**Background**

We supply welding cells to makers of trailers, frames and steel furniture. Torch cables that hang outside a robot snag in their fixtures and wear out. We need a floor-mounted, six-axis arc welding robot with a hollow wrist, so that the torch cable runs inside it. The control cabinet and the welding source are separate units that we already have.

**Goals**

- 300 robots a year.
- Reach of 2,008 mm from the waist axis to the wrist centre, with 10 kg at the flange.
- Axis speeds of at least 150 (waist), 120 (shoulder), 230 (elbow), 260 (roll and bend) and 380 deg/s (flange).
- Waist travel of at least ±150 degrees. Flange travel of at least ±200 degrees, to weld round a tube in one pass.
- Repeatability of ±0.1 mm.
- The robot carries its torch, a wire feeder and a full D300 wire spool of about 16 kg.
- Factory cost of about €9,000, without cabinet and source.

**Constraints**

- At most 300 kg with a full spool; it is set down by crane.
- Floor anchors: four M16 on a 268 mm square.
- Tool face: 55 mm and 45 mm locating bores, six M4 on an 85 mm circle, one 6 mm dowel.
- The feeder is held by two M10 bolts 140 mm apart.
- The torch cable is 26 mm thick and should not bend tighter than 100 mm radius. Welding current is up to 350 A.
- Supply: 220 V, 3.8 kW.
- Spatter and grinding dust are always present.
- No axis may drop when power fails. If control fails at full speed and load, the waist must still be stopped mechanically.
- ISO 10218-1 applies.

## Design

**What the shoulder has to lift**

The hardest case is the arm stretched out level. The payload alone gives 10 × 9.81 × 1.95 = 191 N m at the shoulder. With links, drives, feeder and torch I estimate 940 N m, to be confirmed by weighing. That number decides most of the layout.

I set the shoulder 155 mm ahead of the waist, the upper arm at 760 mm, and the forearm at 1,075 mm with a 200 mm rise at the elbow. The reach is 155 + 760 + √(1,075² + 200²) = 2,008 mm. Two equal links would put the elbow 167 mm further out. The elbow with its drives and feeder is about 34 kg, so that costs 34 × 9.81 × 0.167 = 56 N m.

The shoulder gets a 2 kW motor in line with a 153:1 cycloidal reducer. The motor gives 7.7 × 153 × 0.85 = 1,001 N m and the reducer is rated for 1,000, so only 6 % is left over the load. The elbow has a 1.5 kW motor at 105:1, held to the reducer's 412 N m, against about 34 × 9.81 × 0.9 = 300 N m for forearm, wrist, torch and payload. Both reducers contain the main bearings, so each joint is one bought unit between two machined seats.

The wire spool can't ride on the elbow. A full spool there would add 15.7 × 9.81 × 0.76 = 117 N m, so it hangs on the turret and a conduit leads the wire up. The feeder does go behind the elbow. On the turret it would save about 40 N m, but the torch cable would then have to cross the shoulder and elbow too.

**Iron below the elbow, aluminium beyond it**

At 300 a year the cost aim settles how the links are made. If a casting die costs €60,000 and lasts five years, it adds €40 to each casting; a €5,000 sand pattern adds about €3. So the links are sand castings with draft, cored rooms and 3 mm of stock on most machined faces.

Base and turret are cast iron. The upper arm is ductile iron, about 63 mm deep at its middle, with an 11 mm outer and a 15 mm inner wall. Aluminium has some 2.4 times less stiffness. Walls scaled by that would be 26 and 36 mm, which fills the section and leaves no way for the harness.

The forearm is the reverse. Its two tubes have a section of about 3,480 mm² over 435 mm. In iron they would weigh 6.8 kg more at 1.26 m from the shoulder, or 84 N m, and the shoulder would be over its rating. Tubes, head, elbow housing and wrist body are therefore A356. Brackets, guards and lids that carry little are laser-cut sheet, which needs no tooling.

**A way through the waist**

The waist needs ±150 degrees with the harness and a 19 mm welding cable passing it. A motor in line would close the centre. Cables looped outside at 200 mm radius would need about 1.2 m of slack for the 338 degrees I want. So I take a hollow reducer, with the 2 kW motor beside it. A 30-tooth pinion drives an 84-tooth centre gear, for 102.9:1 in all. A steel sleeve keeps the cables off the gear, and bushes leave them a 60 mm opening. They twist 169 degrees over 0.5 m, which suits torsion cables made for 360 degrees a metre.

The gear comes before the reducer, so its backlash is divided by 36.75. With 0.15 mm at the teeth, the wrist centre moves 0.15 / 84 / 36.75 × 2,008 = 0.10 mm in all, or ±0.05 mm.

The waist lifts nothing; its torque sets the acceleration. I estimate 150 kg m² at full stretch, and the spinning rotor and gears add about 0.0018 × 102.9² + 0.017 × 36.75² = 42, so the peak of 1,347 N m gives 7 rad/s². At 172 deg/s all this holds about 865 J. A steel stop on the base meets a lug on the turret at ±170 degrees. Its root is 33 mm wide and 15.88 mm thick, so it yields near 355 × 15.88 × 33² / 4 / 49.5 = 31 kN and takes up the energy in about 28 mm, or 865 / (31 − 7.6) = 37 mm if the motor still pushes with 1.347 / 0.1765 = 7.6 kN. The lug slips off its tip at about 35 mm, so the stop's nose must be made wider behind its pads. Each of the two dowels takes about 35 kN. They are hardened and shear near 113 × 0.7 = 79 kN; soft ones would at about 113 × 0.3 = 34. The stop is dowelled and screwed on, because it has to be changed after such a crash.

**Three small motors and an open wrist**

The torch cable needs the middle of the forearm. Wrist motors behind the elbow would need concentric shafts just there. I put bend and twist motors in the hump of the forearm head, where they add 2 × 1.27 × 9.81 × 0.83 = 21 N m at the elbow. The roll motor lies beside the hollow roll reducer.

All three are the same 200 W motor on the same sliding plate. A 100 W motor would carry the bend axis, but one type gives one price, one plate and one spare. Roll gets 45 N m. Bend is limited to its reducer's 24 N m, against an estimated 16 with the load at the flange face.

The wrist hangs between two beams, driven by belts outside them. The cable passes between its ears, which are 56 mm apart. A motor in line with the flange would block the hole, so the flange turns on a hollow hypoid gear, fed by two belts and a shaft on the bend axis. At the 22 N m peak the small wrist belt pulls about 52 N. Flange motion is coupled to bend, and the controller must correct for it.

**Current, cables and spatter**

At 350 A a warm 95 mm² copper cable gives off 350² × 0.0195 / 95 = 25 W a metre. It runs in free air on the arm's inner side, on clamps of its own, while the harness lies in the hollow upper arm. In the forearm the torch cable slides in a PA6 liner of 51 mm bore, with the wrist motors' leads above it. A sloping steel guard closes the head's mouth.

The feeder stands on phenolic laminate with bushed bolts. A laminate piece lines the flange, and no screw reaches from the flange to the torch mount. O-rings and lip seals close the grease rooms.

**Putting it together and getting back in**

The turret, with its reducer and gear, is lowered onto the base; sleeve and waist motor follow. Then come shoulder drive, upper arm and the elbow built on the bench. The wrist is also built on the bench, where shims set the gear mesh. It goes into the head, and the head onto the tubes. Wrist motors, covers, spool, feeder and torch come last. Pilots centre the reducers and tube joints, and pins clock them.

The small wrist belt can be changed in place through a hatch, once the bearing seat and cross shaft are drawn. The encoders' backup cell has its own hatch at the base. The cables behind the connector plate have no service loops and are connected through the open foot before the robot is set down. That saves room, but makes a repair there slow. Both jobs need the foot bolted on a raised stand, so that nobody reaches under a hanging robot.

**Against the brief**

- Reach: met, 2,008 mm.
- Payload: to be confirmed by weighing, as I estimate 940 of 1,000 N m at the shoulder. The 10 kg counts at the flange face; more than about 80 mm further out, the bend axis runs short.
- Speeds: 172, 135, 259, 294, 294 and 427 deg/s, all within the motors' top speeds. The shoulder turns its motor at 3,440 of 3,500 rpm. Lifting the stretched load at that speed takes 2.6 kW from a 2 kW motor, and the elbow at its top speed 1.6 kW from 1.5, so only short moves can do it; to be tested.
- Travel: met by the joints, waist ±169 of ±150 and flange ±220 of ±200 degrees. With the roll, the torch cable twists up to 150 + 220 = 370 degrees over about 1.2 m; whether it bears that is to be asked of its maker.
- Repeatability: to be tested. The waist gears use half of it.
- Feeder, spool and torch carried: met for the spool, which with its hub stresses the bracket by about 16.4 × 9.81 × 64 / (104 × 6.35² / 6) = 15 of 235 N/mm². Feeder and torch are part of the 940 N m, so they wait for the weighing.
- Mass: to be confirmed by weighing; I estimate 240 kg plus 16 kg of spool.
- Crane: met, three M12 lifting points. Each bears about 256 / 3 = 85 kg, and an M12 eye bolt to DIN 580 takes 240 at a 45 degree sling.
- Anchors, tool face and feeder bolts: met as given, with a 268 mm square, bores of 55 and 45 mm, six M4 on 85 mm, a 6 mm dowel, and two M10 140 mm apart.
- Torch cable radius: to be measured with the cable in. I estimate that it keeps 100 mm to about 104 degrees down; at 130 down it would have 73 mm and wear faster. So the bend ends at 90 + 10 = 100 degrees down; the brief doesn't ask for the 30 degrees lost.
- Welding current: torch, socket and cable are chosen for 350 A; heating to be tested.
- Supply: 220 V is met. The motors total 6.1 kW, so 3.8 kW relies on them not peaking together; to be tested. Shoulder and elbow lifting at top speed take 2.6 + 1.6 = 4.2 kW, so the controller must be set to cap the sum at 3.8 kW, less its own losses, and slow such moves.
- Spatter and dust: to be tested.
- Power failure: met with the arm at rest, missed at bend and flange in motion. The shoulder brake holds 20 × 153 = 3,060 N m and the elbow's 1,050; the other four axes have brakes too. Both figures are above what the reducers bear in everyday stops, 2,500 and 1,029 N m, but in a rare emergency stop such cycloidal units bear about five times their rating, 5 × 1,000 = 5,000 and 5 × 412 = 2,060 N m. The wrist is worse off: through 100:1 and 77:1 its motors' brakes give 1.3 × 100 = 130 N m at the bend and 1.3 × 77 = 100 at the flange, against 51 and 22 in a stop. The rotors take up part of that, but weaker brakes that slip first, yet hold the load, must be worked out for the wrist motors. Braking from full speed is to be tested on every axis. The model below has neither these weaker brakes nor the limit switches that shoulder and elbow need, and both hold up its release.
- Waist stop: missed at full speed and load if the motor drives on, as it then has to bend 37 mm of the 35 or so that it can; with the drives cut it bends 28. The wider nose isn't in the model yet, and must be worked out before release. To be tested, together with the arm's bearings, which take the jolt too.
- ISO 10218-1: missed until the waist stop has its wider nose, and shoulder and elbow have limit switches; the rest is to be assessed. The shoulder and elbow stops take set-up speed only, so above it those axes rely on controller limits and brakes. Both need safety-rated limit switches that cut the drives without the controller, far enough before the stops for the brakes to halt the arm, which costs travel at the ends; their places have to be worked out from the braking tests. For the crane the elbow is folded to 15 degrees from its end, which it covers in 15 / 259 = 0.06 s at top speed, so a held key must let the axes past the switches at set-up speed.
- Cost: not costed; castings, drives and assembly must be priced at 300 a year against the €9,000. Sand castings, sheet brackets and the shared wrist motor serve it.

design.py (build123d, millimetres) builds the pieces and their assembly, and ends with product, the parts list, where each made piece names the folder of its shop programs. Its other words: bodies: what moves as one, the first standing still; joins: how the copies of a body hold; joints: a tree, each at 0 in the pose drawn; couples: gears, screws, belts and cables; cables: drawn only; order: each copy with the way it comes from, and how far; show: about six seconds of the product at work; stands: false if it is held, hung or bolted down; mounted: what a wall, door or bench holds; yearly: how many are made in a year; spec: the ratings, loads, sizes and flows of such a product; drives: what moves each axis; tools: tool points with their payload. Part 1 of 6:

FILE: design.py
"""Six-axis hollow-wrist arc welding robot: 2,008 mm reach, 10 kg at the flange."""
import math
from bisect import bisect
from functools import cache
from itertools import accumulate
from typing import NamedTuple

from build123d import *


X, Y, Z = Vector(1, 0, 0), Vector(0, 1, 0), Vector(0, 0, 1)

# ---------------------------------------------------------------- axes
SHOULDER_OFFSET, SHOULDER_HEIGHT = 155, 450
UPPER_ARM, ELBOW_OFFSET, FOREARM, FLANGE = 760, 200, 1075, 100
SHOULDER = Vector(-SHOULDER_OFFSET, 0, SHOULDER_HEIGHT)
ELBOW = SHOULDER + Z * UPPER_ARM
WRIST = ELBOW + Z * ELBOW_OFFSET - X * FOREARM
TOOL = WRIST - Z * FLANGE

# ---------------------------------------------------------------- shop standards
STOCK = 3  # on cast faces that are machined
DRAFT = 1
LEAD_IN = 0.5
EDGE_BREAK = 0.5  # on cut edges that a hand meets
PITCH = {3: 0.5, 4: 0.7, 5: 0.8, 6: 1, 8: 1.25, 10: 1.5, 12: 1.75, 16: 2}
CLEAR = {3: 3.4, 4: 4.5, 5: 5.5, 6: 6.6, 8: 9, 10: 11, 12: 13.5, 16: 17}
CAP_HEAD = {3: (5.5, 2.5), 4: (7, 3), 5: (8.5, 4), 6: (10, 5), 8: (13, 6), 10: (16, 8), 12: (18, 10)}  # ISO 4762: head, key
SUNK_HEAD = {3: (6.72, 2), 4: (8.96, 2.5), 6: (13.44, 4)}  # ISO 10642: head, key
DOWEL = {3: 8, 4: 10, 5: 12, 6: 12, 8: 20, 10: 24, 12: 24}  # ISO 2338: length
DIAMOND = (0.03, 0.2, 30)  # a diamond pin's head: how far it is under size, its two lands as a share of the diameter, the angle of its flats
KEY = {3: (1.2, 1.5), 4: (1.5, 1.8), 6: (2.5, 2.8)}  # DIN 6885: how far it stands out of the shaft, depth of the hub's keyway
# Each axis is set to its zero by a gauge pin through two reamed holes, which line up in the pose as drawn
ZERO_PIN = dict(waist=8, shoulder=8, elbow=5, roll=6, bend=5, twist=4)
GAUGE_18, GAUGE_12, GAUGE_11, PLATE_3_16, PLATE_1_4, PLATE_5_16 = 1.21, 2.66, 3.04, 4.76, 6.35, 7.94


def spigot_r(d):
    """A spigot's radius, at the lower limit of h7."""
    return (d - 0.04) / 2


class Holes(NamedTuple):
    """A pattern of like holes. kind: drill, tap, ream, seat (flat-bottomed, with a lead-in) or recess (without one)."""
    spots: list
    out: Vector
    d: float
    depth: float
    kind: str = "drill"
    through: bool = False
    counterbore: tuple = ()
    countersink: float = 0
    fine: float = 0
    lead: float = LEAD_IN
    point: float = 140

    @property
    def pitch(self):
        return self.fine or PITCH[self.d]

    @property
    def core(self):
        return round(self.d - (self.pitch - 0.01 if self.kind == "tap" else 0.2), 1)

    @property
    def drilled(self):
        return self.depth + (2.5 * self.pitch if self.kind == "tap" else 1)


def tapped(spots, out, m, depth, through=False, fine=0):
    return Holes(spots, out, m, depth, "tap", through, fine=fine)


def clearance(spots, out, m, depth, **head):
    return Holes(spots, out, CLEAR[m], depth, through=True, **head)


def reamed(spots, out, d, depth, through=False):
    return Holes(spots, out, d, depth, "ream", through)


def seat(spot, out, d, depth, through=False, lead=LEAD_IN):
    """A bore of H7."""
    return Holes([Vector(spot)], out, d, depth, "seat", through, lead=lead)


def recess(spot, out, d, depth):
    return Holes([Vector(spot)], out, d, depth, "recess")


def frame(at, out, across=None):
    """A plane whose z is out; its x is the product's x, or y where out runs along x."""
    return Plane(Vector(at), across or (Y if abs(out.X) > 0.9 else X), out)


def side(y, at=(0, 0, 0)):
    """The plane across y on which outlines are drawn as (x, z)."""
    return Plane(Vector(at) + Y * y, X, -Y)


def polar(r, angle):
    return r * math.cos(math.radians(angle)), r * math.sin(math.radians(angle))


def bolt_circle(plane, pcd, angles):
    return [plane.from_local_coords(polar(pcd / 2, a)) for a in angles]


def evenly(n, start=0):
    return [start + 360 * k / n for k in range(n)]


def moved(spots, by):
    return [p + by for p in spots]


def heading(angle):
    """The direction at that angle above +x, seen from the side."""
    return Vector(polar(1, angle)[0], 0, polar(1, angle)[1])


def swung(angle, along, across=0):
    """A point that lies along a line at that angle, and across to its left."""
    return tuple(Vector(along, across).rotate(Axis.Z, angle))[:2]


class Dowel(NamedTuple):
    """Half of it is pressed into one piece; the rest stands out, and clocks the next piece by a reamed hole."""
    at: Vector
    out: Vector
    d: float

    def tight(self, through=0):
        return reamed([self.at], self.out, self.d - 0.02, through or DOWEL[self.d] / 2, bool(through))

    def slip(self, through=0):
        return reamed([self.at], -self.out, self.d + 0.02, through or DOWEL[self.d] / 2, bool(through))

    @property
    def place(self):
        """Its x points away from the pilot's axis, which runs through the origin."""
        return frame(self.at - self.out * (DOWEL[self.d] / 2), self.out, self.at - self.out * self.at.dot(self.out)).location


def between(plane, bolts):
    """On a bolt circle, halfway from the last screw to the first."""
    pcd, angles = bolts[:2]
    return plane.from_local_coords(polar(pcd / 2, (angles[-1] + angles[0]) / 2 + 180))


# ---------------------------------------------------------------- bought drives
class Servo(NamedTuple):
    frame: float
    flange: float
    body: float
    cap: tuple  # diameter, length
    pilot: tuple  # diameter, length
    pcd: float
    screw: int
    shaft: tuple  # diameter, length
    key: tuple  # width, length, distance from the shaft's end
    end: tuple  # the thread in the shaft's end, and its depth
    plug: tuple  # diameter, reach from the axis

    @property
    def large(self):
        return self.frame > 100


END_THREAD, END_WASHER = (4, 11), (15, 2.5)  # a countersunk screw and washer draw each small pulley against its shaft's shoulder
SMALL_KEY, SHORT_KEY = (3, 8, 0.5), (3, 6, 0.5)
SERVO_130 = Servo(130, 12, 158, (88, 38), (110, 5), 145, 8, (22, 45), (6, 28, 3), (6, 16), (26, 92))
SERVO_110 = Servo(110, 12, 156, (100, 46), (95, 5), 130, 8, (19, 45), (6, 28, 3), (6, 16), (26, 82))
SERVO_60 = Servo(60, 7, 82, (44, 24), (50, 3), 70, 4, (11, 23), (4, 12, 0.5), END_THREAD, (9, 28))
PILOT_CORD, PILOT_GLAND = 1.5, 2.1  # a motor's O-ring, and the chamfer in which it is squeezed by 18 %


class Reducer(NamedTuple):
    """The flange seats on z = 0, the pilot lies below it and the output face above."""
    flange: tuple  # diameter, thickness
    pilot: tuple  # diameter, length
    nose: tuple  # the case above the flange: diameter, height above the seat
    output: tuple  # diameter, height above the seat
    case_bolts: tuple  # circle, angles, thread, depth of the counterbore
    output_bolts: tuple  # circle, angles, thread, depth
    shaft: tuple  # input: diameter, bore, lower end, upper end
    dowels: tuple  # in the case, in the output
    torque: tuple  # N m: rated, and to start and stop
    outlet: tuple = ()  # radius and angle of the port in the output by which old grease leaves
    closed: bool = False  # the case covers the output's back, so that no anvil reaches it: its dowel is pressed into the link instead


def clusters(step, count, start):
    return [a + step * (k - (count - 1) / 2) for a in evenly(3, start) for k in range(count)]


def case_dowel(g, joint):
    """joint: the face on which the case seats, with the unit's z."""
    return Dowel(between(joint, g.case_bolts), joint.z_dir * (-1 if g.pilot[0] else 1), g.dowels[0])


def output_dowel(g, joint):
    return Dowel(between(joint, g.output_bolts), joint.z_dir * (-1 if g.closed else 1), g.dowels[1])


def outlet_at(g, joint):
    return joint.from_local_coords(polar(*g.outlet))


WAIST_REDUCER = Reducer((250, 20), (199, 22), (199, 42), (160, 50), (226, evenly(14), 10, 0), (126, clusters(24, 3, 60), 12, 20), (100, 74, -39, 20), (8, 10), (980, 2450), (66, 240))
# The inputs of shoulder and elbow are held in their units, and end 1 mm short of the motor shaft's shoulder
SHOULDER_REDUCER = Reducer((208, 22), (172, 46), (0, 0), (160, 28), (190, evenly(16, 11.25), 8, 9), (116, clusters(20, 4, 90), 10, 18), (38, 22, -59, 20), (8, 10), (1000, 2500), (28, 270))
ELBOW_REDUCER = Reducer((159, 22), (130, 38), (0, 0), (118, 28), (145, evenly(16, 11.25), 6, 7), (84, clusters(28, 2, 90), 10, 18), (34, 19, -65, 20), (6, 10), (412, 1029), (28, 90))
ROLL_REDUCER = Reducer((138, 8), (116, 30), (116, 20), (106, 24), (127, evenly(12, 15), 4, 0), (88, evenly(8), 5, 9), (76, 57, -42, 16), (4, 5), (76, 216), closed=True)
BEND_REDUCER = Reducer((86, 6), (0, 0), (64, 22), (54, 26), (75, evenly(12, 15), 3, 3.2), (42, evenly(8), 5, 11), (14, 0, 1.5, 16), (3, 4), (24, 51), closed=True)
WAIST_RATIO, SHOULDER_RATIO, ELBOW_RATIO, ROLL_RATIO, BEND_RATIO, HYPOID_RATIO = 36.75, 153, 105, 50, 80, 40
HYPOID_TORQUE = (12, 22)
# New grease goes in on the motor's side of each cycloidal reducer, and drives the old through it and out of a plug on the output's side
PLUG, OUTLET_PLUG, OUTLET_SUNK = (10, 1), (10, 1, 8), 2  # thread, pitch, length
OUTLET_WAY, OUTLET_CORD, OUTLET_GLAND = 6, 1.5, (15, 1.15)  # the O-ring round the port; its recess: diameter, depth


def outlet_thread(mouth, out, through=False):
    return tapped([mouth], out, OUTLET_PLUG[0], OUTLET_PLUG[2] + 2 * OUTLET_SUNK, through, OUTLET_PLUG[1])


# ---------------------------------------------------------------- cable clamps
HARNESS_CLAMP, BASE_CLAMP, WINDOW_CLAMP, WELD_CLAMP, ARM_CLAMP, ROLL_CLAMP, LEAD_CLAMP = (28, 51), (48, 28), (28, 29), (19, 40), (19, 18), (16, 46), (12, 18)  # bore, reach
HARNESS_Y, WELD_Y = 9, -20  # where the harness and the welding cable pass through the waist

# ---------------------------------------------------------------- base
FOOT, FOOT_HEIGHT, BASE_REAR = 166, 24, 272
DRUM_R, DRUM_TOP, BASE_WALL = 162, 163, 13
NECK, BOX_FRONT, BOX_TOP = 80, 204, 146
DECK_UNDER, DECK_TOP, WAIST_SEAT = 60, 80, 76
DATUM_STEP, DATUM_ENDS = 3, (-49, -29)  # milled faces at the front corner, set against stops on the floor plate
ANCHOR = 134  # anchors: M16 on a 268 square
WINDOW = (136, 30, 120)  # half width, bottom, top
SLEEVE_D, SLEEVE_BORE, SLEEVE_FLANGE, SLEEVE_TOP = 70, 63.5, (88, 5), 222
SLEEVE_BOLTS = (79, evenly(4, 45))
SLEEVE_CORD, SLEEVE_GROOVE = 2, (24, 2.5, 1.45)  # its O-ring; the groove's height, width and depth
EDGE_BUSH = (60, 69, 2, 12)  # bore, flange, its thickness, length
BASE_POSTS = [Vector(112, y, DECK_UNDER - STOCK) for y in (HARNESS_Y, -36)]  # for the harness and the welding cable
STOP_SEAT, STOP_PLATE, STOP_ANGLE, STOP_NOSE = BOX_TOP + 1, 15.88, 10, 166
STOP_HEAD, STOP_PAD = (245, 38, 96), (19, 15, 4)  # head: its middle, length, width; pad: length, height, thickness
STOP_DOWELS = [Dowel(Vector(STOP_HEAD[0], y, STOP_SEAT), Z, 12) for y in (-34, 34)]
ROOF, WAIST_ZERO = STOP_SEAT - BOX_TOP + BASE_WALL, Vector(176, -35)
EARTH = Vector(BOX_FRONT + BASE_WALL + 1, 120, 95)
WAIST_PORT, WAIST_OUTLET_Z = outlet_at(WAIST_REDUCER, frame(Z * WAIST_SEAT, -Z)), (DECK_UNDER + WAIST_SEAT) / 2  # a way through the deck leads from it to the drum's far side
WAIST_OUTLET_WAY = (WAIST_PORT - Z * WAIST_SEAT).normalized()
WAIST_OUTLET = WAIST_OUTLET_WAY * (DRUM_R - 1) + Z * WAIST_OUTLET_Z
REAR_STOCK = BASE_REAR + 4.5
FOOT_PLAN = [(-FOOT, -FOOT, 8), (REAR_STOCK, -FOOT, 6), (REAR_STOCK, FOOT, 6), (-FOOT, FOOT, 8)]
NECK_ROOT = (DRUM_R - NECK * math.sin(math.radians(50))) / math.cos(math.radians(50))
TOWER_HALF = [(-DRUM_R, -DRUM_R, DRUM_R), (DRUM_R * math.tan(math.radians(20)), -DRUM_R, DRUM_R), (NECK_ROOT, -NECK, 50), (BOX_FRONT, -NECK, 10), (BOX_FRONT, -FOOT, 6), (REAR_STOCK, -FOOT, 6)]
TOWER_PLAN = TOWER_HALF + [(x, -y, r) for x, y, r in TOWER_HALF[::-1]]
REAR_SCREWS = [Vector(BASE_REAR, y, z) for y in (-146, -78, 0, 78, 146) for z in (20, 130)]
BASE_HOLES = dict(
    anchors=Holes([Vector(i * ANCHOR, j * ANCHOR, FOOT_HEIGHT) for i in (-1, 1) for j in (-1, 1)], Z, 18, FOOT_HEIGHT, through=True, counterbore=(32, 2)),
    drains=Holes(bolt_circle(frame(Z * DECK_TOP, Z), 230, evenly(4, 45)), Z, 7, DECK_TOP - DECK_UNDER + STOCK, through=True),
    pilot=seat(Z * DECK_TOP, Z, WAIST_REDUCER.output[0], DECK_TOP - WAIST_SEAT),
    sleeve=seat(Z * DECK_UNDER, -Z, SLEEVE_D, WAIST_SEAT - DECK_UNDER, True),
    reducer=clearance(bolt_circle(frame(Z * DECK_UNDER, -Z), *WAIST_REDUCER.output_bolts[:2]), -Z, 12, WAIST_SEAT - DECK_UNDER),
    sleeve_screws=tapped(bolt_circle(frame(Z * DECK_UNDER, -Z), *SLEEVE_BOLTS), -Z, 4, 9),
    dowel=output_dowel(WAIST_REDUCER, frame(Z * WAIST_SEAT, -Z)).slip(WAIST_SEAT - DECK_UNDER),
    zero=reamed([WAIST_ZERO + Z * BOX_TOP], Z, ZERO_PIN["waist"], 8),
    stop=tapped([Vector(STOP_HEAD[0], y, STOP_SEAT) for y in (-13, 13)], Z, 10, ROOF, True),
    stop_dowels=STOP_DOWELS[0].tight(ROOF)._replace(spots=[pin.at for pin in STOP_DOWELS]),
    harness=tapped(BASE_POSTS, -Z, 6, 11),
    earth=tapped([EARTH], X, 5, 7.5),
    port=Holes([WAIST_PORT], Z, OUTLET_WAY, WAIST_SEAT - WAIST_OUTLET_Z - 1),
    outlet=outlet_thread(WAIST_OUTLET, WAIST_OUTLET_WAY),
    outlet_way=Holes([WAIST_OUTLET], WAIST_OUTLET_WAY, 8.5, DRUM_R + 2 - WAIST_REDUCER.outlet[0], point=118),
    plate=tapped(REAR_SCREWS, X, 5, 9))

# connector plate
PLATE_OUTLINE = [(-156, 10, 6), (156, 10, 6), (156, 140, 6), (-156, 140, 6)]
PLATE_FACE = BASE_REAR + PLATE_3_16
HEAVY_PLUGS, HEAVY_CUTOUT, HEAVY_BOLTS = [(45, 75), (112, 75)], (35, 82), (32, 103)  # bulkhead housings, size 16B, with room for hoods that are 58 over their levers
WELD_SOCKET, GAS_INLET = (-12, 55), (-12, 102)
SOCKET_D, SOCKET_KEYS, SOCKET_PLAY = 24, (5, 15, 4.5), 0.5  # two keys, in notches of the plate, take the twist that locks the plug: width, reach, length
COUPLING_HOLE, COUPLING_THREAD, COUPLING_LENGTH = 12.5, 13, 24
BOARD_PLUGS, BOARD_TRUNK = [(x, y) for y in (24, 10, -4) for x in (27, 4)], (14, -22)
BOARD_CELL, CELL_PEGS = (-18, 0), (-6, 23.24, 2.64)  # the AA holder is on the plate's side of the board; its pegs: from its middle, and their holes
BOARD_AT, BOARD_SIZE, BOARD_BOLTS, BOARD_T, STANDOFF = (-84, 75), (92, 76), (84, 68), 1.6, 15
CELL_AT = (BOARD_AT[0] + BOARD_CELL[0], BOARD_AT[1])
CELL_WINDOW, CELL_HATCH, CELL_HATCH_BOLTS = (30, 66), (38, 98), 84  # the cell is changed through a hatch; the plate stays on, and nothing live is behind the window


def rectangle_of(centre, size):
    return [(centre[0] + i * size[0] / 2, centre[1] + j * size[1] / 2) for i, j in ((-1, -1), (1, -1), (1, 1), (-1, 1))]


def rounded_box(centre, size, r):
    return [(u, v, r) for u, v in rectangle_of(centre, size)]


def on_plate(points):
    return [Vector(PLATE_FACE, y, z) for y, z in points]


PLATE_HOLES = dict(
    rim=clearance(moved(REAR_SCREWS, X * PLATE_3_16), X, 5, PLATE_3_16),
    plugs=tapped(on_plate(p for c in HEAVY_PLUGS for p in rectangle_of(c, HEAVY_BOLTS)), X, 4, PLATE_3_16, True),
    board=clearance(on_plate(rectangle_of(BOARD_AT, BOARD_BOLTS)), X, 3, PLATE_3_16),
    hatch=tapped(on_plate((CELL_AT[0], CELL_AT[1] + way * CELL_HATCH_BOLTS / 2) for way in (-1, 1)), X, 4, PLATE_3_16, True),
    gas=Holes(on_plate([GAS_INLET]), X, COUPLING_HOLE, PLATE_3_16, through=True))

# ---------------------------------------------------------------- turret
DISC_R, DISC_UNDER, DISC_TOP = 160, 165, 215
TURRET_SIDE, TURRET_REAR, MOTOR_DECK = 155, 190, 230
BOSS_R, WAIST_FLANGE = 128, WAIST_SEAT + WAIST_REDUCER.output[1]
HUB_R, HUB_FACE, HUB_BACK, WEB_FACE = SHOULDER_REDUCER.flange[0] / 2, -50, 20, -45
# The backlash comes off each gear. Of the pair's 0.2 the quench takes up to 0.12; the 0.08 to 0.15 that stay are 0.05 either way at full reach
GEAR_MODULE, GEAR_TEETH, PINION_TEETH, BACKLASH = 2, 84, 30, 0.1
GEAR_Z, GEAR_WIDTH, PINION_Z, PINION_WIDTH, GEAR_CEILING = 185, 18, 184, 21, 208
SHAFT_SHOULDER, PINION_HUB, PINION_WASHER = 10, 36, (6.4, 30, 4)
WAIST_MOTOR_ANGLE = 25
WAIST_MOTOR = Vector(*polar(GEAR_MODULE * (GEAR_TEETH + PINION_TEETH) / 2, WAIST_MOTOR_ANGLE), MOTOR_DECK)
WAIST_MOTOR_FACE = frame(WAIST_MOTOR, -Z, Vector(*polar(1, WAIST_MOTOR_ANGLE + 90)))
SHOULDER_MOTOR_FACE = frame(SHOULDER + Y * HUB_BACK, -Y)
GEAR_BOLTS, GEAR_HUB = (87, evenly(6)), (108, 4)
WAIST_SEAL = (SLEEVE_D, 90, 10)
DECK_PLAN = [(-64, 0, 30), (-28, -TURRET_SIDE - STOCK, 8), (TURRET_REAR - 2, -TURRET_SIDE - STOCK, 90), (TURRET_REAR + 1, 0, 30), (TURRET_REAR - 2, TURRET_SIDE + STOCK, 90), (-28, TURRET_SIDE + STOCK, 8)]
WEB_OUTLINE = [(-240, 410, 14), (-185, 232, 60), (-140, 196, 14), (-48, 196, 14), (-62, 430, 14)]
FAR_WEB, FAR_WEB_FACE = [(-227.6, 370, 8), *WEB_OUTLINE[1:4], (-58, 353, 10), (-150, 319, 130)], 50
HUB_ROOT = [(-211, 381, 4), (-197, 322, 4), (-76, 322, 4), (-76, 381, 4)]  # joins the far web to the hub
WEB_POCKET = [(-197, 326, 12), (-168, 236, 14), (-72, 236, 14), (-72, 330, 12), (-145, 312, 100)]
LUG_OUTLINE = [(-197, 256, 6), (-197, 188, 6), (-184, 178, 6), (-184, 150, 5), (-165, 150, 5), (-165, 169, 3), (-140, 169, 5), (-140, 256, 6)]
LUG_HALF = 19
BUTTRESS = [(0, -166, -128, 366, 42, 12), (-40, -160, -112, 357, 30, 9), (-56, -122, -92, 347, 22, 8), (-78, -92, -76, 337, 11, 7), (-112, -66, -58, 323, -5, 5), (-152, -45, -41, 307, -22, 3)]  # y; front at the foot and at the crest; height; back at the foot and at the crest
BUTTRESS_ROOM = [(-12, -58, -2, 226, 300), (-70, -57, -5, 227, 296), (-106, -46, -17, 230, 288)]  # y; front, back, floor, roof
EAR_HALF, EAR_Z, EYE_BOLT = [(-140, 0, 0), (-136, -188, 18), (-99, -188, 18), (-72, -120, 0)], (201, 220), (-118, 168)  # lifting ears
REAR_EYE, EYE_PAD = Vector(160, -75, MOTOR_DECK), 32  # the third lifting point; with the shoulder at -30 and the elbow at -70 each of the three bears about a third
# The shoulder's stops: a lug on the upper arm has a buffer at each end, and meets a block of the turret 2 degrees outside the range.
# These and the elbow's take set-up speed, 250 mm/s at the flange (1 J), to which the controller holds an axis until its zero is set; above it, the controller's limits and the brakes stop the arm
SHOULDER_STOPS, BUFFER, BUFFER_R, BUFFER_Y = (157, -82), (25, 15, 10), HUB_R + 14, -61.5  # buffer: diameter, height, stud
BUFFER_LINES, BUFFER_SEAT, BLOCK_TIP = (70, 46), 15, -72  # each buffer's seat lies beside a line from the axis at that angle
BLOCKS = [[(*swung(line + stop, r, way * (BUFFER_SEAT + BUFFER[1])), 3) for r in (HUB_R - 2, outer)] + rest for line, stop, way, outer, rest in zip(
    BUFFER_LINES, SHOULDER_STOPS, (1, -1), (BUFFER_R + 8, BUFFER_R + 14), ([(-24, -128, 5), (-10, -102, 3)], [(90, -124, 5), (42, -112, 5)]))]
SHOULDER_ZERO = (sum(BUFFER_LINES) / 2, HUB_R + 16)  # angle, radius
ZERO_EAR = [(*swung(SHOULDER_ZERO[0], r, across), corner) for r, across, corner in ((HUB_R - 8, -18, 3), (HUB_R + 28, -12, 10), (HUB_R + 28, 12, 10), (HUB_R - 8, 18, 3))]
TURRET_HOLES = dict(
    waist_pilot=seat(Z * WAIST_FLANGE, -Z, WAIST_REDUCER.pilot[0], WAIST_REDUCER.pilot[1] + 1),
    waist_case=tapped(bolt_circle(frame(Z * WAIST_FLANGE, -Z), *WAIST_REDUCER.case_bolts[:2]), -Z, 10, 18),
    waist_dowel=case_dowel(WAIST_REDUCER, frame(Z * WAIST_FLANGE, -Z)).slip(),
    waist_zero=reamed([WAIST_ZERO + Z * DISC_UNDER], -Z, ZERO_PIN["waist"], MOTOR_DECK + 4 - DISC_UNDER, True),
    waist_seal=seat(Z * GEAR_CEILING, -Z, *WAIST_SEAL[1:]),
    waist_motor_pilot=seat(WAIST_MOTOR, Z, SERVO_130.pilot[0], 6, lead=PILOT_GLAND),
    waist_motor=tapped(bolt_circle(WAIST_MOTOR_FACE, SERVO_130.pcd, evenly(4, 45)), Z, 8, 15),
    waist_plugs=tapped([Vector(45, -66, MOTOR_DECK), Vector(-12, 72, MOTOR_DECK)], Z, PLUG[0], MOTOR_DECK - GEAR_CEILING, True, PLUG[1]),
    drains=Holes([Vector(112, -112, MOTOR_DECK + 2), Vector(20, 140, MOTOR_DECK + 2)], Z, 8, MOTOR_DECK + 2 - DISC_UNDER, through=True),
    eye_bolts=tapped([Vector(EYE_BOLT[0], way * EYE_BOLT[1], EAR_Z[1]) for way in (-1, 1)], Z, 12, EAR_Z[1] - EAR_Z[0], True),
    rear_eye=tapped([REAR_EYE], Z, 12, 24),
    shoulder_pilot=seat(SHOULDER + Y * HUB_FACE, -Y, SHOULDER_REDUCER.pilot[0], SHOULDER_REDUCER.pilot[1] + 2),
    shoulder_case=tapped(bolt_circle(side(HUB_FACE, SHOULDER), *SHOULDER_REDUCER.case_bolts[:2]), -Y, 8, 15),
    shoulder_dowel=case_dowel(SHOULDER_REDUCER, side(HUB_FACE, SHOULDER)).slip(),
    shoulder_zero=reamed([side(WEB_FACE, SHOULDER).from_local_coords(swung(*SHOULDER_ZERO))], -Y, ZERO_PIN["shoulder"], STOCK - WEB_FACE, True),
    shoulder_motor_pilot=seat(SHOULDER + Y * HUB_BACK, Y, SERVO_130.pilot[0], HUB_BACK - HUB_FACE - SHOULDER_REDUCER.pilot[1] - 2, True, PILOT_GLAND),
    shoulder_motor=tapped(bolt_circle(SHOULDER_MOTOR_FACE, SERVO_130.pcd, evenly(4, 45)), Y, 8, 15),
    shoulder_plugs=tapped(bolt_circle(SHOULDER_MOTOR_FACE, 146, (90, 270)), Y, PLUG[0], 22, True, PLUG[1]),
    harness=tapped([SHOULDER + Vector(HUB_R, y, 0) for y in (HARNESS_Y, WELD_Y - 2)], X, 6, 11),
    guard=tapped([Vector(x, -TURRET_SIDE, 202) for x in (0, 85)], -Y, 6, 12),
    reel=tapped([Vector(x, TURRET_SIDE, z) for x in (42, 88) for z in (184, 214)], Y, 10, 17))

# cable guard and wire reel
GUARD_OUTLINE = [(-30, 186, 4), (165, 184, 4), (186, 262, 4), (179, 262.5, 2), (179, 275, 4), (145, 276, 4), (144, 264, 2), (54, 268, 90), (-5, 298, 4)]
BAND_R, BAND_Z, BAND_END, BAND_BEND = 222, (198, 262), 134, 4
BAND_SCREWS = [(143, 216), (143, 246)]
REEL_AT, REEL_TOP, REEL_FLANGE = (198, 360), 538, 78
REEL_OUTLINE = [(20, 170, 6), (140, 170, 6), (250, 300, 40), (349, 432, 20), (349, REEL_TOP - 2 * PLATE_1_4 - 4, 0), (246, REEL_TOP - 2 * PLATE_1_4 - 4, 0), (246, 476, 20), (133, 361, 40), (105, 290, 40), (20, 232, 10)]
REEL_BEND = PLATE_1_4 + 4
REEL_BACK = TURRET_SIDE + PLATE_1_4
SPOOL = (300, 103, 52)  # wire spool D300: flange, width, bore
SPOOL_GAP = 9
WIRE_GUIDE = Vector(292, TURRET_SIDE + 58, REEL_TOP)
GUARD_HOLES = dict(
    turret=clearance(moved(TURRET_HOLES["guard"].spots, -Y * GAUGE_11), -Y, 6, GAUGE_11),
    band=clearance([Vector(x, -TURRET_SIDE - GAUGE_11, z) for x, z in BAND_SCREWS], -Y, 3, GAUGE_11))
BAND_HOLES = {name: tapped([Vector(x, way * TURRET_SIDE, z) for x, z in BAND_SCREWS], Y * way, 3, GAUGE_11, True) for name, way in (("near", -1), ("far", 1))}
REEL_HOLES = dict(
    turret=clearance(moved(TURRET_HOLES["reel"].spots, Y * PLATE_1_4), Y, 10, PLATE_1_4),
    band=clearance([Vector(x, REEL_BACK, z) for x, z in BAND_SCREWS], Y, 3, PLATE_1_4),
    spindle=clearance([Vector(REEL_AT[0], REEL_BACK, REEL_AT[1])], Y, 16, PLATE_1_4),
    guide=Holes([WIRE_GUIDE], Z, COUPLING_HOLE, PLATE_1_4, through=True))

# ---------------------------------------------------------------- upper arm: origin on the shoulder axis
ARM_WALL, ARM_INNER_WALL, ARM_LOW_FACE, ARM_HIGH_FACE = 10, 15, -74, -84  # the inner wall carries the load round the scoops and windows
ARM_LOW_R, ARM_HIGH_R, ARM_LOW_BACK = 89, 70, -117
ARM_ROWS = [  # height above the shoulder; outer and inner face; half width; fullness of the section
    (-ARM_LOW_R, -123, -68, ARM_LOW_R, 7), (12, -123, -68, 88, 7), (60, -127, -70, 79, 6), (105, -156, -96, 65, 5), (150, -186, -124, 54, 4.5), (205, -198, -136, 49, 4),
    (370, -200, -137, 48, 4), (535, -198, -136, 48, 4), (605, -186, -124, 50, 4), (660, -162, -102, 55, 4.5), (712, -142, -81, 65, 6), (UPPER_ARM - 6, -140, -78, ARM_HIGH_R, 7),
    (UPPER_ARM + ARM_HIGH_R, -140, -78, ARM_HIGH_R, 7)]
ARM_HOLLOW = (92, 692)
ARM_PLANE = Plane((0, 0, 0), Z, -X)
ARM_SCOOPS = [[(0, 76, 60), (50, 66, 8), (46, 152, 44), (-46, 152, 44), (-50, 66, 8)], [(0, 622, 200), (29, 624, 18), (38, 699, 8), (0, 695, 90), (-38, 699, 8), (-29, 624, 18)]]
ARM_SCOOP_FLOORS = [[(-121, 60), (-121, 92), (-156, 156)], [(-152, 618), (-129, 692), (-129, 710)]]  # (y, z)
ARM_WINDOWS, ARM_WINDOW, WINDOW_WALL = (255, 505), (44, 72), (-152, -136, 170)  # for the harness; the wall there: inside, outside, curve
ARM_PADS, PAD_SIZE, PAD_FACE, PAD_BOLTS = (271, 476), (80, 24), -205, 58
CLAMP_AT, CLAMP_SIZE, CLAMP_FACE, CLAMP_BOLTS = 370, (88, 100, 52), -204, 62
CAP_D, CAP_RIM = 138, 142
ARM_LUG = (84, 110, 13, -49)  # from and to radius, half width, its tip's y
SHOULDER_LUG = [(*swung(angle, r, across), corner) for angle, r, across, corner in (
    (BUFFER_LINES[0], BUFFER_R - 12, BUFFER_SEAT, 2), (BUFFER_LINES[0], BUFFER_R + 13, BUFFER_SEAT, 2), (SHOULDER_ZERO[0], BUFFER_R + 17, 0, 60),
    (BUFFER_LINES[1], BUFFER_R + 13, -BUFFER_SEAT, 2), (BUFFER_LINES[1], BUFFER_R - 12, -BUFFER_SEAT, 2), (SHOULDER_ZERO[0], BUFFER_R - 10, 0, 60))]
LUG_RIB = [(-8, 61, 3), (0, 60, 0), (105, 62, 4), (105, 87, 10), (76, 120, 30), (35, 134, 20), (0, 135, 0), (-8, 134, 3)]  # the lug is milled from a rib that reaches the parting
LUG_RIB_PLAN = [(-9, -46.3, 0), (0, -46, 0), (107, -48, 0), (107, -78, 6), (56, -122, 0), (-9, -122, 0)]
ARM_POSTS, POST_SEAT = [Vector(28, -138, z) for z in (345, 415)], (14, 2)  # for the welding cable, on the inner side
WINDOW_POSTS, ARM_EARTH, EARTH_SEAT = [Vector(0, -136, z) for z in (206, 554)], Vector(0, -136, 315), (26, 3)  # the harness is clamped before each window
CAP_RELIEF = (80, 24)
ARM_POCKET = [(-34, 54, 10), (0, 14, 12), (34, 54, 10), (0, 62, 50)]
ARM_POCKET_FLOOR, ELBOW_ZERO_Y = -113, -54
ARM_POCKET_PLANE = frame((0, ARM_POCKET_FLOOR, UPPER_ARM), -Y, -X)
ARM_HOLES = dict(
    low_pilot=seat(Y * ARM_LOW_FACE, Y, SHOULDER_REDUCER.output[0], 4),
    cap=recess(Y * ARM_LOW_BACK, -Y, CAP_D + 0.6, GAUGE_11),
    low_relief=recess(Y * (ARM_LOW_BACK + GAUGE_11), -Y, *CAP_RELIEF),
    shoulder=clearance(bolt_circle(side(ARM_LOW_BACK + GAUGE_11), *SHOULDER_REDUCER.output_bolts[:2]), -Y, 10, 36, counterbore=(17.5, 14)),
    cap_screws=tapped(bolt_circle(side(ARM_LOW_BACK + GAUGE_11), 116, evenly(3, 30)), -Y, 4, 9),
    high_pilot=seat((0, ARM_HIGH_FACE, UPPER_ARM), Y, ELBOW_REDUCER.output[0], 4),
    elbow=clearance(bolt_circle(ARM_POCKET_PLANE, *ELBOW_REDUCER.output_bolts[:2]), -Y, 10, 25),
    shoulder_dowel=output_dowel(SHOULDER_REDUCER, side(ARM_LOW_FACE - 4)).slip(),
    elbow_dowel=output_dowel(ELBOW_REDUCER, frame((0, ARM_HIGH_FACE - 4, UPPER_ARM), -Y, -X)).slip(),
    shoulder_zero=reamed([side(ARM_LUG[3]).from_local_coords(swung(*SHOULDER_ZERO))], Y, ZERO_PIN["shoulder"], 12),
    elbow_zero=reamed([Vector(0, ELBOW_ZERO_Y, UPPER_ARM - ARM_LUG[1])], -Z, ZERO_PIN["elbow"], ARM_LUG[1] - ARM_LUG[0], True),
    **{name: tapped([side(BUFFER_Y).from_local_coords(swung(line, BUFFER_R, way * BUFFER_SEAT))], heading(line + 90 * way), 6, BUFFER[2] + 2) for name, line, way in zip(("front_buffer", "rear_buffer"), BUFFER_LINES, (1, -1))},
    posts=Holes(ARM_POSTS, Y, 6, 19, "tap", True, POST_SEAT),
    window_posts=Holes(WINDOW_POSTS, Y, 6, 19, "tap", True, POST_SEAT),
    earth=Holes([ARM_EARTH], Y, 5, 17, "tap", True, EARTH_SEAT),
    shoulder_outlet=outlet_thread(outlet_at(SHOULDER_REDUCER, side(ARM_LOW_BACK + GAUGE_11 + CAP_RELIEF[1])), -Y, True),  # under the cap
    elbow_outlet=outlet_thread(outlet_at(ELBOW_REDUCER, ARM_POCKET_PLANE), -Y),  # flush in the lowest pocket
    elbow_outlet_way=Holes([outlet_at(ELBOW_REDUCER, ARM_POCKET_PLANE)], -Y, OUTLET_WAY, 25, through=True),
    drains=Holes([Vector(-20, -92, 104), Vector(0, -108, 636)], Y, 7, 28, through=True, counterbore=(10, 8)),  # through the sloping inner wall, from spot faces
    pads=tapped([Vector(i * PAD_BOLTS / 2, PAD_FACE, z) for z in ARM_PADS for i in (-1, 1)], -Y, 6, 8),
    clamp=tapped([Vector(i * CLAMP_BOLTS / 2, CLAMP_FACE, CLAMP_AT) for i in (-1, 1)], -Y, 6, 10))

# ---------------------------------------------------------------- elbow: origin on the elbow axis
ELBOW_R, ELBOW_FACE, ELBOW_BACK, ELBOW_WEB, ELBOW_BOSS_R = 85, -60, 16, -46, 80
BARREL_R, BARREL_FRONT, ELBOW_REAR, FEEDER_SEAT = 80, -232, -90, 105
ROLL_SEAT, BELT_FLOOR, BELT_WALL = -150, -122, -137
ROLL_AXIS = Z * ELBOW_OFFSET
ELBOW_OUTLINE = [(-273, 116, 8), (-56, -ELBOW_R, 45), (ELBOW_R, -ELBOW_R, ELBOW_R), (ELBOW_R, ELBOW_R * math.tan(math.radians(30)), ELBOW_R), (38, (2 * ELBOW_R - 38) * math.tan(math.radians(30)), 7), (38, FEEDER_SEAT + STOCK, 9), (-28, FEEDER_SEAT + STOCK, 10),
                 (-48, 92, 20), (-100, 92, 10), (-112, 150, 9), (-230, 150, 9), (-230, 116, 3)]
ELBOW_POCKET = [(-222, 96, 6), (-92, -26, 6), (-94, -4, 6), (-108, 6, 10), (-108, 32, 10), (-88, 42, 8), (-68, 76, 6), (-112, 78, 20), (-122, 96, 6)]
ELBOW_SECTION = [(-124, 114, 24), (0, 111, 60), (200, 154, 32), (200, 246, 32), (0, 286, 80), (-124, 274, 34)]  # (y, z) at the rear plate
ELBOW_PLAN = [(-222, 0, 0), (-215, -126, 0), (ELBOW_REAR + 2, -126, 0), (ELBOW_REAR + 6, 0, 0), (ELBOW_REAR + 2, 202, 0), (BELT_WALL + 2, 202, 10), (BELT_WALL - 2, 40, 12)]
ELBOW_RIM = 14
REAR_PLATE_SCREWS = [(-116, 150), (-116, 230), (-60, 273), (-60, 119), (70, 265), (70, 133), (150, 249), (150, 151), (192.5, 200)]
ROLL_SLEEVE = (55, 50, 76, 5, 104)  # outside, bore, flange, its thickness, length
ROLL_SLEEVE_BOLTS, SLEEVE_MOUTHS = (66, evenly(4, 45)), (3, 1.5)  # the radii of its rear and front mouth
ROLL_SEAL = (120, 140, 8)
BUMPER_RADIUS, BUMPER_ANGLES, BUMPER_SEAT = 93, (168, 101), ELBOW_WEB + 2
BUMPER, BUMPER_STUD = (22, 24), (16, 30)  # the stud
ELBOW_POSTS = dict(harness=heading(-52), weld=heading(-26))  # the ways in which the cables' clamps stand off the hub
BARREL_BOSS, BOX_ROUND = (ROLL_AXIS + Vector(-195, 0, 88), 24), 18  # boss: its top, diameter
LEAD_BLOCK, LEAD_PITCH, LEAD_BOLTS = Vector(ELBOW_REAR + PLATE_1_4, 156, ELBOW_OFFSET), 12, 62  # where the wrist motors' leads are plugged
ROLL_POST = Vector(LEAD_BLOCK.X, 76, ELBOW_OFFSET)  # where they are clamped before the roll joint
ELBOW_MOTOR_FACE = frame(Y * ELBOW_BACK, -Y)

# belts: HTD 3M
BELT_PITCH, BELT_BACK, BELT_LAND, BELT_TOOTH = 3, 0.8, 0.38, (1.0, 0.45, 1.1)


class Belt(NamedTuple):
    """The driven pulley turns at the origin, the driver on +x; an idler presses on the back of the run at -y."""
    teeth: int
    driven: int
    driver: int
    width: float
    idler: tuple = ()  # diameter, x, y

    def legs(self, centres):
        """Clockwise from the driven pulley: each wheel's centre and pitch radius, the angle at which the belt leaves it, and the run and the wrap that follow."""
        wheels = [(Vector(x, 0), n * BELT_PITCH / (2 * math.pi)) for x, n in ((0, self.driven), (centres, self.driver))]
        wheels += [(Vector(self.idler[1:]), -self.idler[0] / 2 - BELT_BACK)] if self.idler else []
        pairs = [(b - a, ra - rb, rb) for (a, ra), (b, rb) in zip(wheels, wheels[1:] + wheels[:1])]
        angles = [math.atan2(way.Y, way.X) + math.acos(step / way.length) for way, step, _ in pairs]
        return [(*wheel, t, math.sqrt(way.length ** 2 - step ** 2), abs(r) * (math.copysign(1, r) * (t - following) % math.tau))
                for wheel, (way, step, r), t, following in zip(wheels, pairs, angles, angles[1:] + angles[:1])]

    @property
    @cache
    def centres(self):
        c = (2 * self.teeth - self.driven - self.driver) * BELT_PITCH / 4
        for _ in range(20):
            c += (self.teeth * BELT_PITCH - sum(run + wrap for *_, run, wrap in self.legs(c))) / 2
        return c


ROLL_BELT, BEND_BELT, TWIST_BELT, WRIST_BELT = Belt(158, 90, 45, 9), Belt(196, 30, 24, 9), Belt(240, 30, 24, 9), Belt(75, 26, 40, 6, (16, 31, -21.5))
PULLEY_FLANGE = 0.8
BELT_ABOVE_FLOOR = 21  # from the motor's face to the belt's middle
MOTOR_PLATE = [(-52, -27, 7), (-28, -31, 10), (29, -31, 8), (49, -8, 7), (49, 8, 7), (29, 31, 8), (-28, 31, 10), (-52, 27, 7)]
MOTOR_PLATE_SCREWS, TENSION_TRAVEL = [(-42.5, -17), (-42.5, 17), (40, 0)], 4
MOTOR_WINDOW, WINDOW_DEPTH = rounded_box((0, 0), (66, 63), 5.5), 18
ROLL_MOTOR_FACE = frame(ROLL_AXIS + X * BELT_FLOOR + Y * ROLL_BELT.centres, X, Y)
ELBOW_HOLES = dict(
    pilot=seat(Y * ELBOW_FACE, -Y, ELBOW_REDUCER.pilot[0], ELBOW_REDUCER.pilot[1] + 2),
    case=tapped(bolt_circle(side(ELBOW_FACE), *ELBOW_REDUCER.case_bolts[:2]), -Y, 6, 13),
    dowel=case_dowel(ELBOW_REDUCER, frame(Y * ELBOW_FACE, -Y, -X)).slip(),
    zero=reamed([Vector(0, ELBOW_ZERO_Y, -ELBOW_BOSS_R - 0.5)], -Z, ZERO_PIN["elbow"], 8),
    bumpers=Holes(bolt_circle(side(ELBOW_WEB), 2 * BUMPER_RADIUS, BUMPER_ANGLES), -Y, BUMPER_STUD[0], BUMPER_STUD[1] + 5, "tap", counterbore=(BUMPER[0] + 1, BUMPER_SEAT - ELBOW_WEB)),
    motor_pilot=seat(Y * ELBOW_BACK, Y, SERVO_110.pilot[0], ELBOW_BACK - ELBOW_FACE - ELBOW_REDUCER.pilot[1] - 2, True, PILOT_GLAND),
    motor=tapped(bolt_circle(ELBOW_MOTOR_FACE, SERVO_110.pcd, evenly(4, 45)), Y, 8, 16),
    **{name: tapped([out * (ELBOW_R - 2) - Y * 8], out, PLUG[0], ELBOW_R - 1 - SERVO_110.pilot[0] / 2, True, PLUG[1]) for name, out in (("fill", -Z), ("vent", X))},
    **{name: tapped([out * ELBOW_R], out, 6, 11) for name, out in ELBOW_POSTS.items()},
    bracket=tapped([Vector(x, y, FEEDER_SEAT) for x in (-2, 22) for y in (-24, 2)], Z, 6, 14),
    top=tapped([Vector(x, -80, 279) for x in (-146, -106)], Z, 6, 8),  # for accessories
    roll_zero=reamed([BARREL_BOSS[0]], Z, ZERO_PIN["roll"], 17, True),
    roll_dowel=case_dowel(ROLL_REDUCER, frame(ROLL_AXIS + X * ROLL_SEAT, -X)).slip(),
    barrel=seat(ROLL_AXIS + X * BARREL_FRONT, -X, ROLL_SEAL[1], ROLL_SEAL[2]),
    barrel_mouth=recess(ROLL_AXIS + X * BARREL_FRONT, -X, ROLL_REDUCER.flange[0] + 1, ROLL_SEAT - BARREL_FRONT),
    roll_pilot=seat(ROLL_AXIS + X * ROLL_SEAT, -X, ROLL_REDUCER.pilot[0], 9, True),
    roll_case=tapped(bolt_circle(frame(ROLL_AXIS + X * ROLL_SEAT, -X), *ROLL_REDUCER.case_bolts[:2]), -X, 4, 10),
    accessory=tapped([Vector(-217, -94, ELBOW_OFFSET + dz) for dz in (23, -19)], -X, 10, 16, True),
    tooling=tapped([Vector(BELT_FLOOR + STOCK, 92, ELBOW_OFFSET + dz) for dz in (43, -43)], X, 6, BELT_FLOOR + STOCK - BELT_WALL + 1, True),  # they hold the casting on the mill, and are blanked
    motor_plate=tapped([ROLL_MOTOR_FACE.from_local_coords(p) for p in MOTOR_PLATE_SCREWS], X, 4, 9),
    rear_plate=tapped([Vector(ELBOW_REAR, y, z) for y, z in REAR_PLATE_SCREWS], X, 4, 11))
REAR_FACE = ELBOW_REAR + PLATE_1_4
REAR_PLATE_HOLES = dict(
    rim=clearance(moved(ELBOW_HOLES["rear_plate"].spots, X * PLATE_1_4), X, 4, PLATE_1_4),
    sleeve=Holes([ROLL_AXIS + X * REAR_FACE], X, ROLL_SLEEVE[0] + 0.3, PLATE_1_4, through=True),
    block=tapped([LEAD_BLOCK + Z * (way * LEAD_BOLTS / 2) for way in (-1, 1)], X, 4, PLATE_1_4, True),
    clamp=tapped([ROLL_POST], X, 6, PLATE_1_4, True),
    sleeve_screws=tapped(bolt_circle(frame(ROLL_AXIS + X * REAR_FACE, X), *ROLL_SLEEVE_BOLTS), X, 4, PLATE_1_4, True))
ROLL_PULLEY_BOLTS = (66.5, evenly(6))
ROLL_PULLEY_RIM = 3  # a rim this thick and long centres the large pulley on the reducer's input

# wire feeder and its bracket
BRACKET_TOP = FEEDER_SEAT + PLATE_1_4
BRACKET_X, BRACKET_Y, BRACKET_BEND = (-14, 205), (-52, 72), 7
GUSSET = [(66, FEEDER_SEAT - BRACKET_BEND, 0), (66, 94, 3), (90, 72, 10), (131, 4, 4), (173, 42, 6), (173, 60, 6), (205, 86, 6), (205, FEEDER_SEAT - BRACKET_BEND, 0)]
GUSSET_HOLES = [(108, 80), (133, 69), (158, 80)]
FEEDER_BOLTS, FEEDER_SLOT = [(45, 52), (185, 52)], 20  # two M10, 140 apart
FEEDER_BODY, FEEDER_FOOT, FEEDER_SOLE = ((32, 200), 35, (128, 221)), 6, ((117, 14), (166, 104))
FEEDER_LEVEL, FEEDER_BUSH = BRACKET_TOP + PLATE_1_4, (14, 9, 24, 2.5)  # it stands on an insulating plate; the bolts' bushes: sleeve, length, flange, its thickness
FEEDER_KNOBS, FEEDER_MOTOR = (32, 179), ((252, 203), 52, (32, 92))

# ---------------------------------------------------------------- forearm
TUBE_FLATS, TUBE_FACE, TUBE_BORE, TUBE_SPIGOT = 104, 54, 88, (102, 4)
TUBE_FLANGE = (154, 14)
TUBE_BOLTS = (132, [a + 90 * k for k in range(4) for a in (30, 60)])
TUBE_DOWEL = 6  # one in each joint
TUBE_TURN = math.degrees(math.atan2(TUBE_FACE, TUBE_FLATS))  # a tube is cast with two of its corners on the parting
HUB_FRONT, REAR_TUBE, FRONT_TUBE = -256, 173, 262
ROLL_HUB = (154, 23, 120, 60, 9)  # flange, its thickness, neck, bore, floor
HEAD_REAR = FOREARM + HUB_FRONT - REAR_TUBE - FRONT_TUBE
# The torch cable slides in a liner of its own, low in the tubes, and the wrist motors' leads lie above it. Two rings carry it, each shut in behind a tube's spigot
CABLE_LINER, LINER_DROP, LINER_REAR = (56, 2.5), 14, FOREARM + HUB_FRONT + 16  # outside, wall; below the axis; its rear end, from the wrist centre
LINER_RING, RING_PLAY, LEAD_WINDOW = 8, 0.2, (34, 18, 66)  # thickness; the window's radius, width, and angle either way
RING_SEAT = TUBE_SPIGOT[1] + LINER_RING + RING_PLAY

# head: origin at the wrist centre
HEAD_OUTLINE = [(-58, -77, 56), (190, 8, 300), (300, 20, 60), (338, -16, 16), (379, -8, 24), (379, 103, 55), (255, 107, 300), (-58, 58, 50)]
HEAD_RIM, HEAD_FACE, HEAD_FLOOR, HEAD_GAP = 13, 78, 69, 63
MOTOR_FLOOR, HUMP_FRONT, HUMP_ROOM = 60, 200, 50
COVER_HEIGHT, COVER_WALL, COVER_ROUND, COVER_STOCK, COVER_INSET = 14, 4, 9, 2, 1.3
HEAD_FLANGE = 14
SNOUT = ((HEAD_REAR - HEAD_FLANGE + 2, 73), (215, 57), 9)  # x and radius at the flange and at its tip, wall

SNOUT_CUT = [(205, 22, 0), (290, -16, 150), (364, -84, 0), (364, -110, 0), (205, -110, 0)]
# The dark plate in the snout's mouth shuts the motors' room off from the arc; the liner ends in it
SPATTER_AT, SPATTER_SLOPE, SPATTER_GAP, SPATTER_BEND = 275, 40, 1.2, 1.5  # where it crosses the axis; its gap to the cast bore; the radius of its tab's bend
HUMP_FLOOR, SPATTER_TAB, SPATTER_SCREWS = (20, 28), 228, [(237, -28), (237, 28)]  # the floor's under and upper side; the tab's front edge
SPATTER_PLANE = Plane(X * SPATTER_AT, heading(-SPATTER_SLOPE), heading(-90 - SPATTER_SLOPE))
COVER_SCREWS = [(-50, -7), (31, 65), (126, 80), (228, 96), (329, 97), (346, -7), (256, 22), (153, 3), (96, -17), (53, -31)]
BEND_MOTOR_ANGLE, TWIST_MOTOR_ANGLE = 14, 11
BEND_MOTOR, TWIST_MOTOR = polar(BEND_BELT.centres, BEND_MOTOR_ANGLE), polar(TWIST_BELT.centres, TWIST_MOTOR_ANGLE)
BEND_MOTOR_FACE = frame((BEND_MOTOR[0], -MOTOR_FLOOR, BEND_MOTOR[1]), -Y)
TWIST_MOTOR_FACE = frame((TWIST_MOTOR[0], MOTOR_FLOOR, TWIST_MOTOR[1]), Y)
BEND_FACE = frame(-Y * (HEAD_FLOOR + BEND_REDUCER.flange[1]), Y)
BEARING, EAR_BEARING = (10, 22, 6), (17, 26, 5)  # 6900, 6803
JOURNAL, TIGHT = BEARING[0] - 0.01, 0.01  # the cross shaft is g6; pressed rings have seats of m5 and N7
CROSS_SEAT = (52, 50, 73, 6, 62)  # pilot, nose, flange, its thickness, bolt circle
NOSE_PAD = rounded_box((-56, 4), (12, 28), 2)  # on the far beam
BEND_ZERO = heading(120) * 42
HEAD_POST = (350, 14)  # x, z of the clamps of the motors' leads
HEAD_TOOLING = (164, 66)  # this hole and the clamps' hold the casting on the mill; it is plugged
ACCESS = 6.5  # the plugged holes; those in the wrist let a straight driver reach its screws
HEAD_DOWEL = Dowel(between(frame(X * HEAD_REAR, X), TUBE_BOLTS), X, TUBE_DOWEL)
HEAD_HOLES = dict(
    pilot=seat(X * HEAD_REAR, X, TUBE_SPIGOT[0], RING_SEAT),
    guard=tapped([Vector(x, y, HUMP_FLOOR[0]) for x, y in SPATTER_SCREWS], -Z, 4, HUMP_FLOOR[1] - HUMP_FLOOR[0], True),
    tube=tapped(bolt_circle(frame(X * HEAD_REAR, X), *TUBE_BOLTS), X, 6, 13),
    tube_dowel=HEAD_DOWEL.tight(),
    bend_pilot=seat(-Y * HEAD_FLOOR, -Y, BEND_REDUCER.nose[0], HEAD_FLOOR - HEAD_GAP, True),
    bend_case=tapped(bolt_circle(side(-HEAD_FLOOR), *BEND_REDUCER.case_bolts[:2]), -Y, 3, HEAD_FLOOR - HEAD_GAP, True),
    bend_dowel=case_dowel(BEND_REDUCER, frame(-Y * HEAD_FLOOR, Y)).slip(HEAD_FLOOR - HEAD_GAP),
    zero=reamed([BEND_ZERO + Y * (HEAD_FLOOR + 2)], Y, ZERO_PIN["bend"], HEAD_FLOOR + 2 - HEAD_GAP, True),
    **{name: tapped([Vector(HEAD_POST[0], way * (HEAD_FLOOR + 2), HEAD_POST[1])], Y * way, 6, HEAD_FLOOR + 2 - HUMP_ROOM, True) for name, way in (("near_post", -1), ("far_post", 1))},
    **{name: Holes([Vector(HEAD_TOOLING[0], way * (HEAD_FLOOR + 2), HEAD_TOOLING[1])], Y * way, ACCESS, HEAD_FLOOR + 2 - HUMP_ROOM, through=True) for name, way in (("near_tooling", -1), ("far_tooling", 1))},
    bend_plate=tapped([BEND_MOTOR_FACE.from_local_coords(p) for p in MOTOR_PLATE_SCREWS], -Y, 4, 9),
    near_cover=tapped([Vector(x, -HEAD_FACE, z) for x, z in COVER_SCREWS], -Y, 4, 9),
    cross_pilot=seat(Y * HEAD_FLOOR, Y, CROSS_SEAT[0], HEAD_FLOOR - HEAD_GAP, True),
    cross_seat=tapped(bolt_circle(side(HEAD_FLOOR), CROSS_SEAT[4], evenly(4, 45)), Y, 4, HEAD_FLOOR - HEAD_GAP, True),
    twist_plate=tapped([TWIST_MOTOR_FACE.from_local_coords(p) for p in MOTOR_PLATE_SCREWS], Y, 4, 9),
    far_cover=tapped([Vector(x, HEAD_FACE, z) for x, z in COVER_SCREWS], Y, 4, 9))

# ---------------------------------------------------------------- wrist: origin at the wrist centre
EAR_R, WRIST_NEAR, WRIST_FAR, WRIST_GAP, WRIST_SADDLE, WRIST_BOTTOM = 48, -52, 58.5, 28, -41, -85
WRIST_OUTLINE = [(EAR_R, EAR_R, EAR_R), (-EAR_R, EAR_R, EAR_R), (-EAR_R, -26, 30), (-61, -50, 24), (-61, WRIST_BOTTOM - STOCK, 0), (61, WRIST_BOTTOM - STOCK, 0), (58, -66, 30), (EAR_R, -36, 40)]
HYPOID_OFFSET = 24
PINION_AT = Vector(HYPOID_OFFSET, 0, -math.sqrt(WRIST_BELT.centres ** 2 - HYPOID_OFFSET ** 2))
WRIST_BELT_Y = 54
WRIST_BELT_PLANE = frame(Y * WRIST_BELT_Y, Y, PINION_AT.normalized())
IDLER_THROW = 2.5  # a turn of the idler's stud takes up 0.9 of belt
IDLER_AT = WRIST_BELT_PLANE.from_local_coords(WRIST_BELT.idler[1:])
IDLER_STUD = IDLER_AT + WRIST_BELT_PLANE.x_dir * IDLER_THROW
TWIST_BEARING, TWIST_SEAL, FLANGE_SEAL = (70, 86, 8), (50, 62, 6), (75, 83, 5)  # a lip seal closes the gear room at each end
TWIST_CORD, RETAINER_GROOVE, RING_GROOVE = 1.5, (92, 2.4, 1), (4, 2, 1.15)  # O-rings; their grooves in the wrist's face (circle, width, depth) and in the ring gear's bore (height, width, depth)
TWIST_NIP, PINION_NIP = 0.15, 0.1  # the bearings stand proud of their seats, so that the retainers clamp them
PINION_BEARING = (10, 26, 12)  # 3000
# The mesh is set by two shims of 0.1 to 1, on the pinion's shoulder and under the ring gear; a third, behind the pinion's bearing, is chosen to that bearing's width and sets the nip alone
SHIM, MESH_SHIM, RING_SHIM, PINION_SHIM, SHIM_ROOM = 0.5, (10.1, 15), (70, 77), (20, 25.8), 0.8
RING_GEAR, RING_BOLTS = (72, 11, 77, 3.5), (63, evenly(6, 30))  # teeth: diameter, height; the foot that clamps the bearing: diameter, height
HYPOID_PINION = (15, 19, 34.8)  # diameter, tip, its bearing's face
WRIST_BELT_FLOOR = HYPOID_PINION[2] + PINION_BEARING[2] - PINION_NIP
PINION_RETAINER, PINION_BOLTS = (42, 21), (33, evenly(3))
EAR_LIP, EAR_WAY = (23, 45), 28  # the lip behind the far ear's bearing: bore, y; the near ear's way to it
SNAP_RING, SNAP_GROOVE = (1.2, 1.75), (26.8, 1.3)  # on that bearing's other side: thickness, width; diameter, width
TAPER_PLUG, TAPER_SUNK = (8, 1, 8), 4  # thread, pitch, length
TOOL_FLANGE, TOOL_PILOTS, TOOL_BOLTS, TOOL_DOWEL = (98, 7), (55, 45), (85, evenly(6)), (6, 90)  # tool face of hollow-wrist welding arms: 55 H7 and 45 H7, six M4, a 6 mm dowel
RETAINER = [(-59, -51, 10), (59, -51, 10), (59, 57, 10), (-59, 57, 10)]
RETAINER_T, RETAINER_BORE = 6, 81  # faced on both sides; it runs 0.85 clear of the flange's rim
# The wrist's belt is served in place. Its hatch has its screws clear of the head's beam, and slides out below it; with the bearing seat and the cross shaft drawn, the belt lifts off
# both pulleys. A gauge's pin reaches the middle of its free run from the front, while the idler is turned from between the ears
LID_SEAM, SEAM_GAP = -29, 0.3
LID_OUTLINE = [(-37, 37, 37), (-37, LID_SEAM, 6), (47, LID_SEAM, 1), (47, 37, 37)]
HATCH_OUTLINE = [(-21, LID_SEAM - SEAM_GAP, 1), (-21, -66, 20), (-9, -84, 6), (54, -84, 8), (47, -40, 30), (47, LID_SEAM - SEAM_GAP, 1)]
LID_SCREWS, HATCH_SCREWS = ([Vector(x, WRIST_FAR, z) for x, z in spots] for spots in (((-22, 22), (24, 21), (-29, -19)), ((-14, -60), (-3, -77), (47, -76))))
BELT_GAUGE, GAUGE_SEAT = Vector(-53, WRIST_BELT_Y - 1.5, -32), (9, 5)  # its spot face: diameter, depth
GEAR_FLOOR, TWIST_ZERO = WRIST_BOTTOM + TWIST_BEARING[2] - TWIST_NIP, -Y * 45.5
GREASE_WAYS = dict(fill=(Vector(57, 0, -58), X, 27), vent=(Vector(-28, WRIST_FAR, -62), Y, 36))  # mouth, way out, length
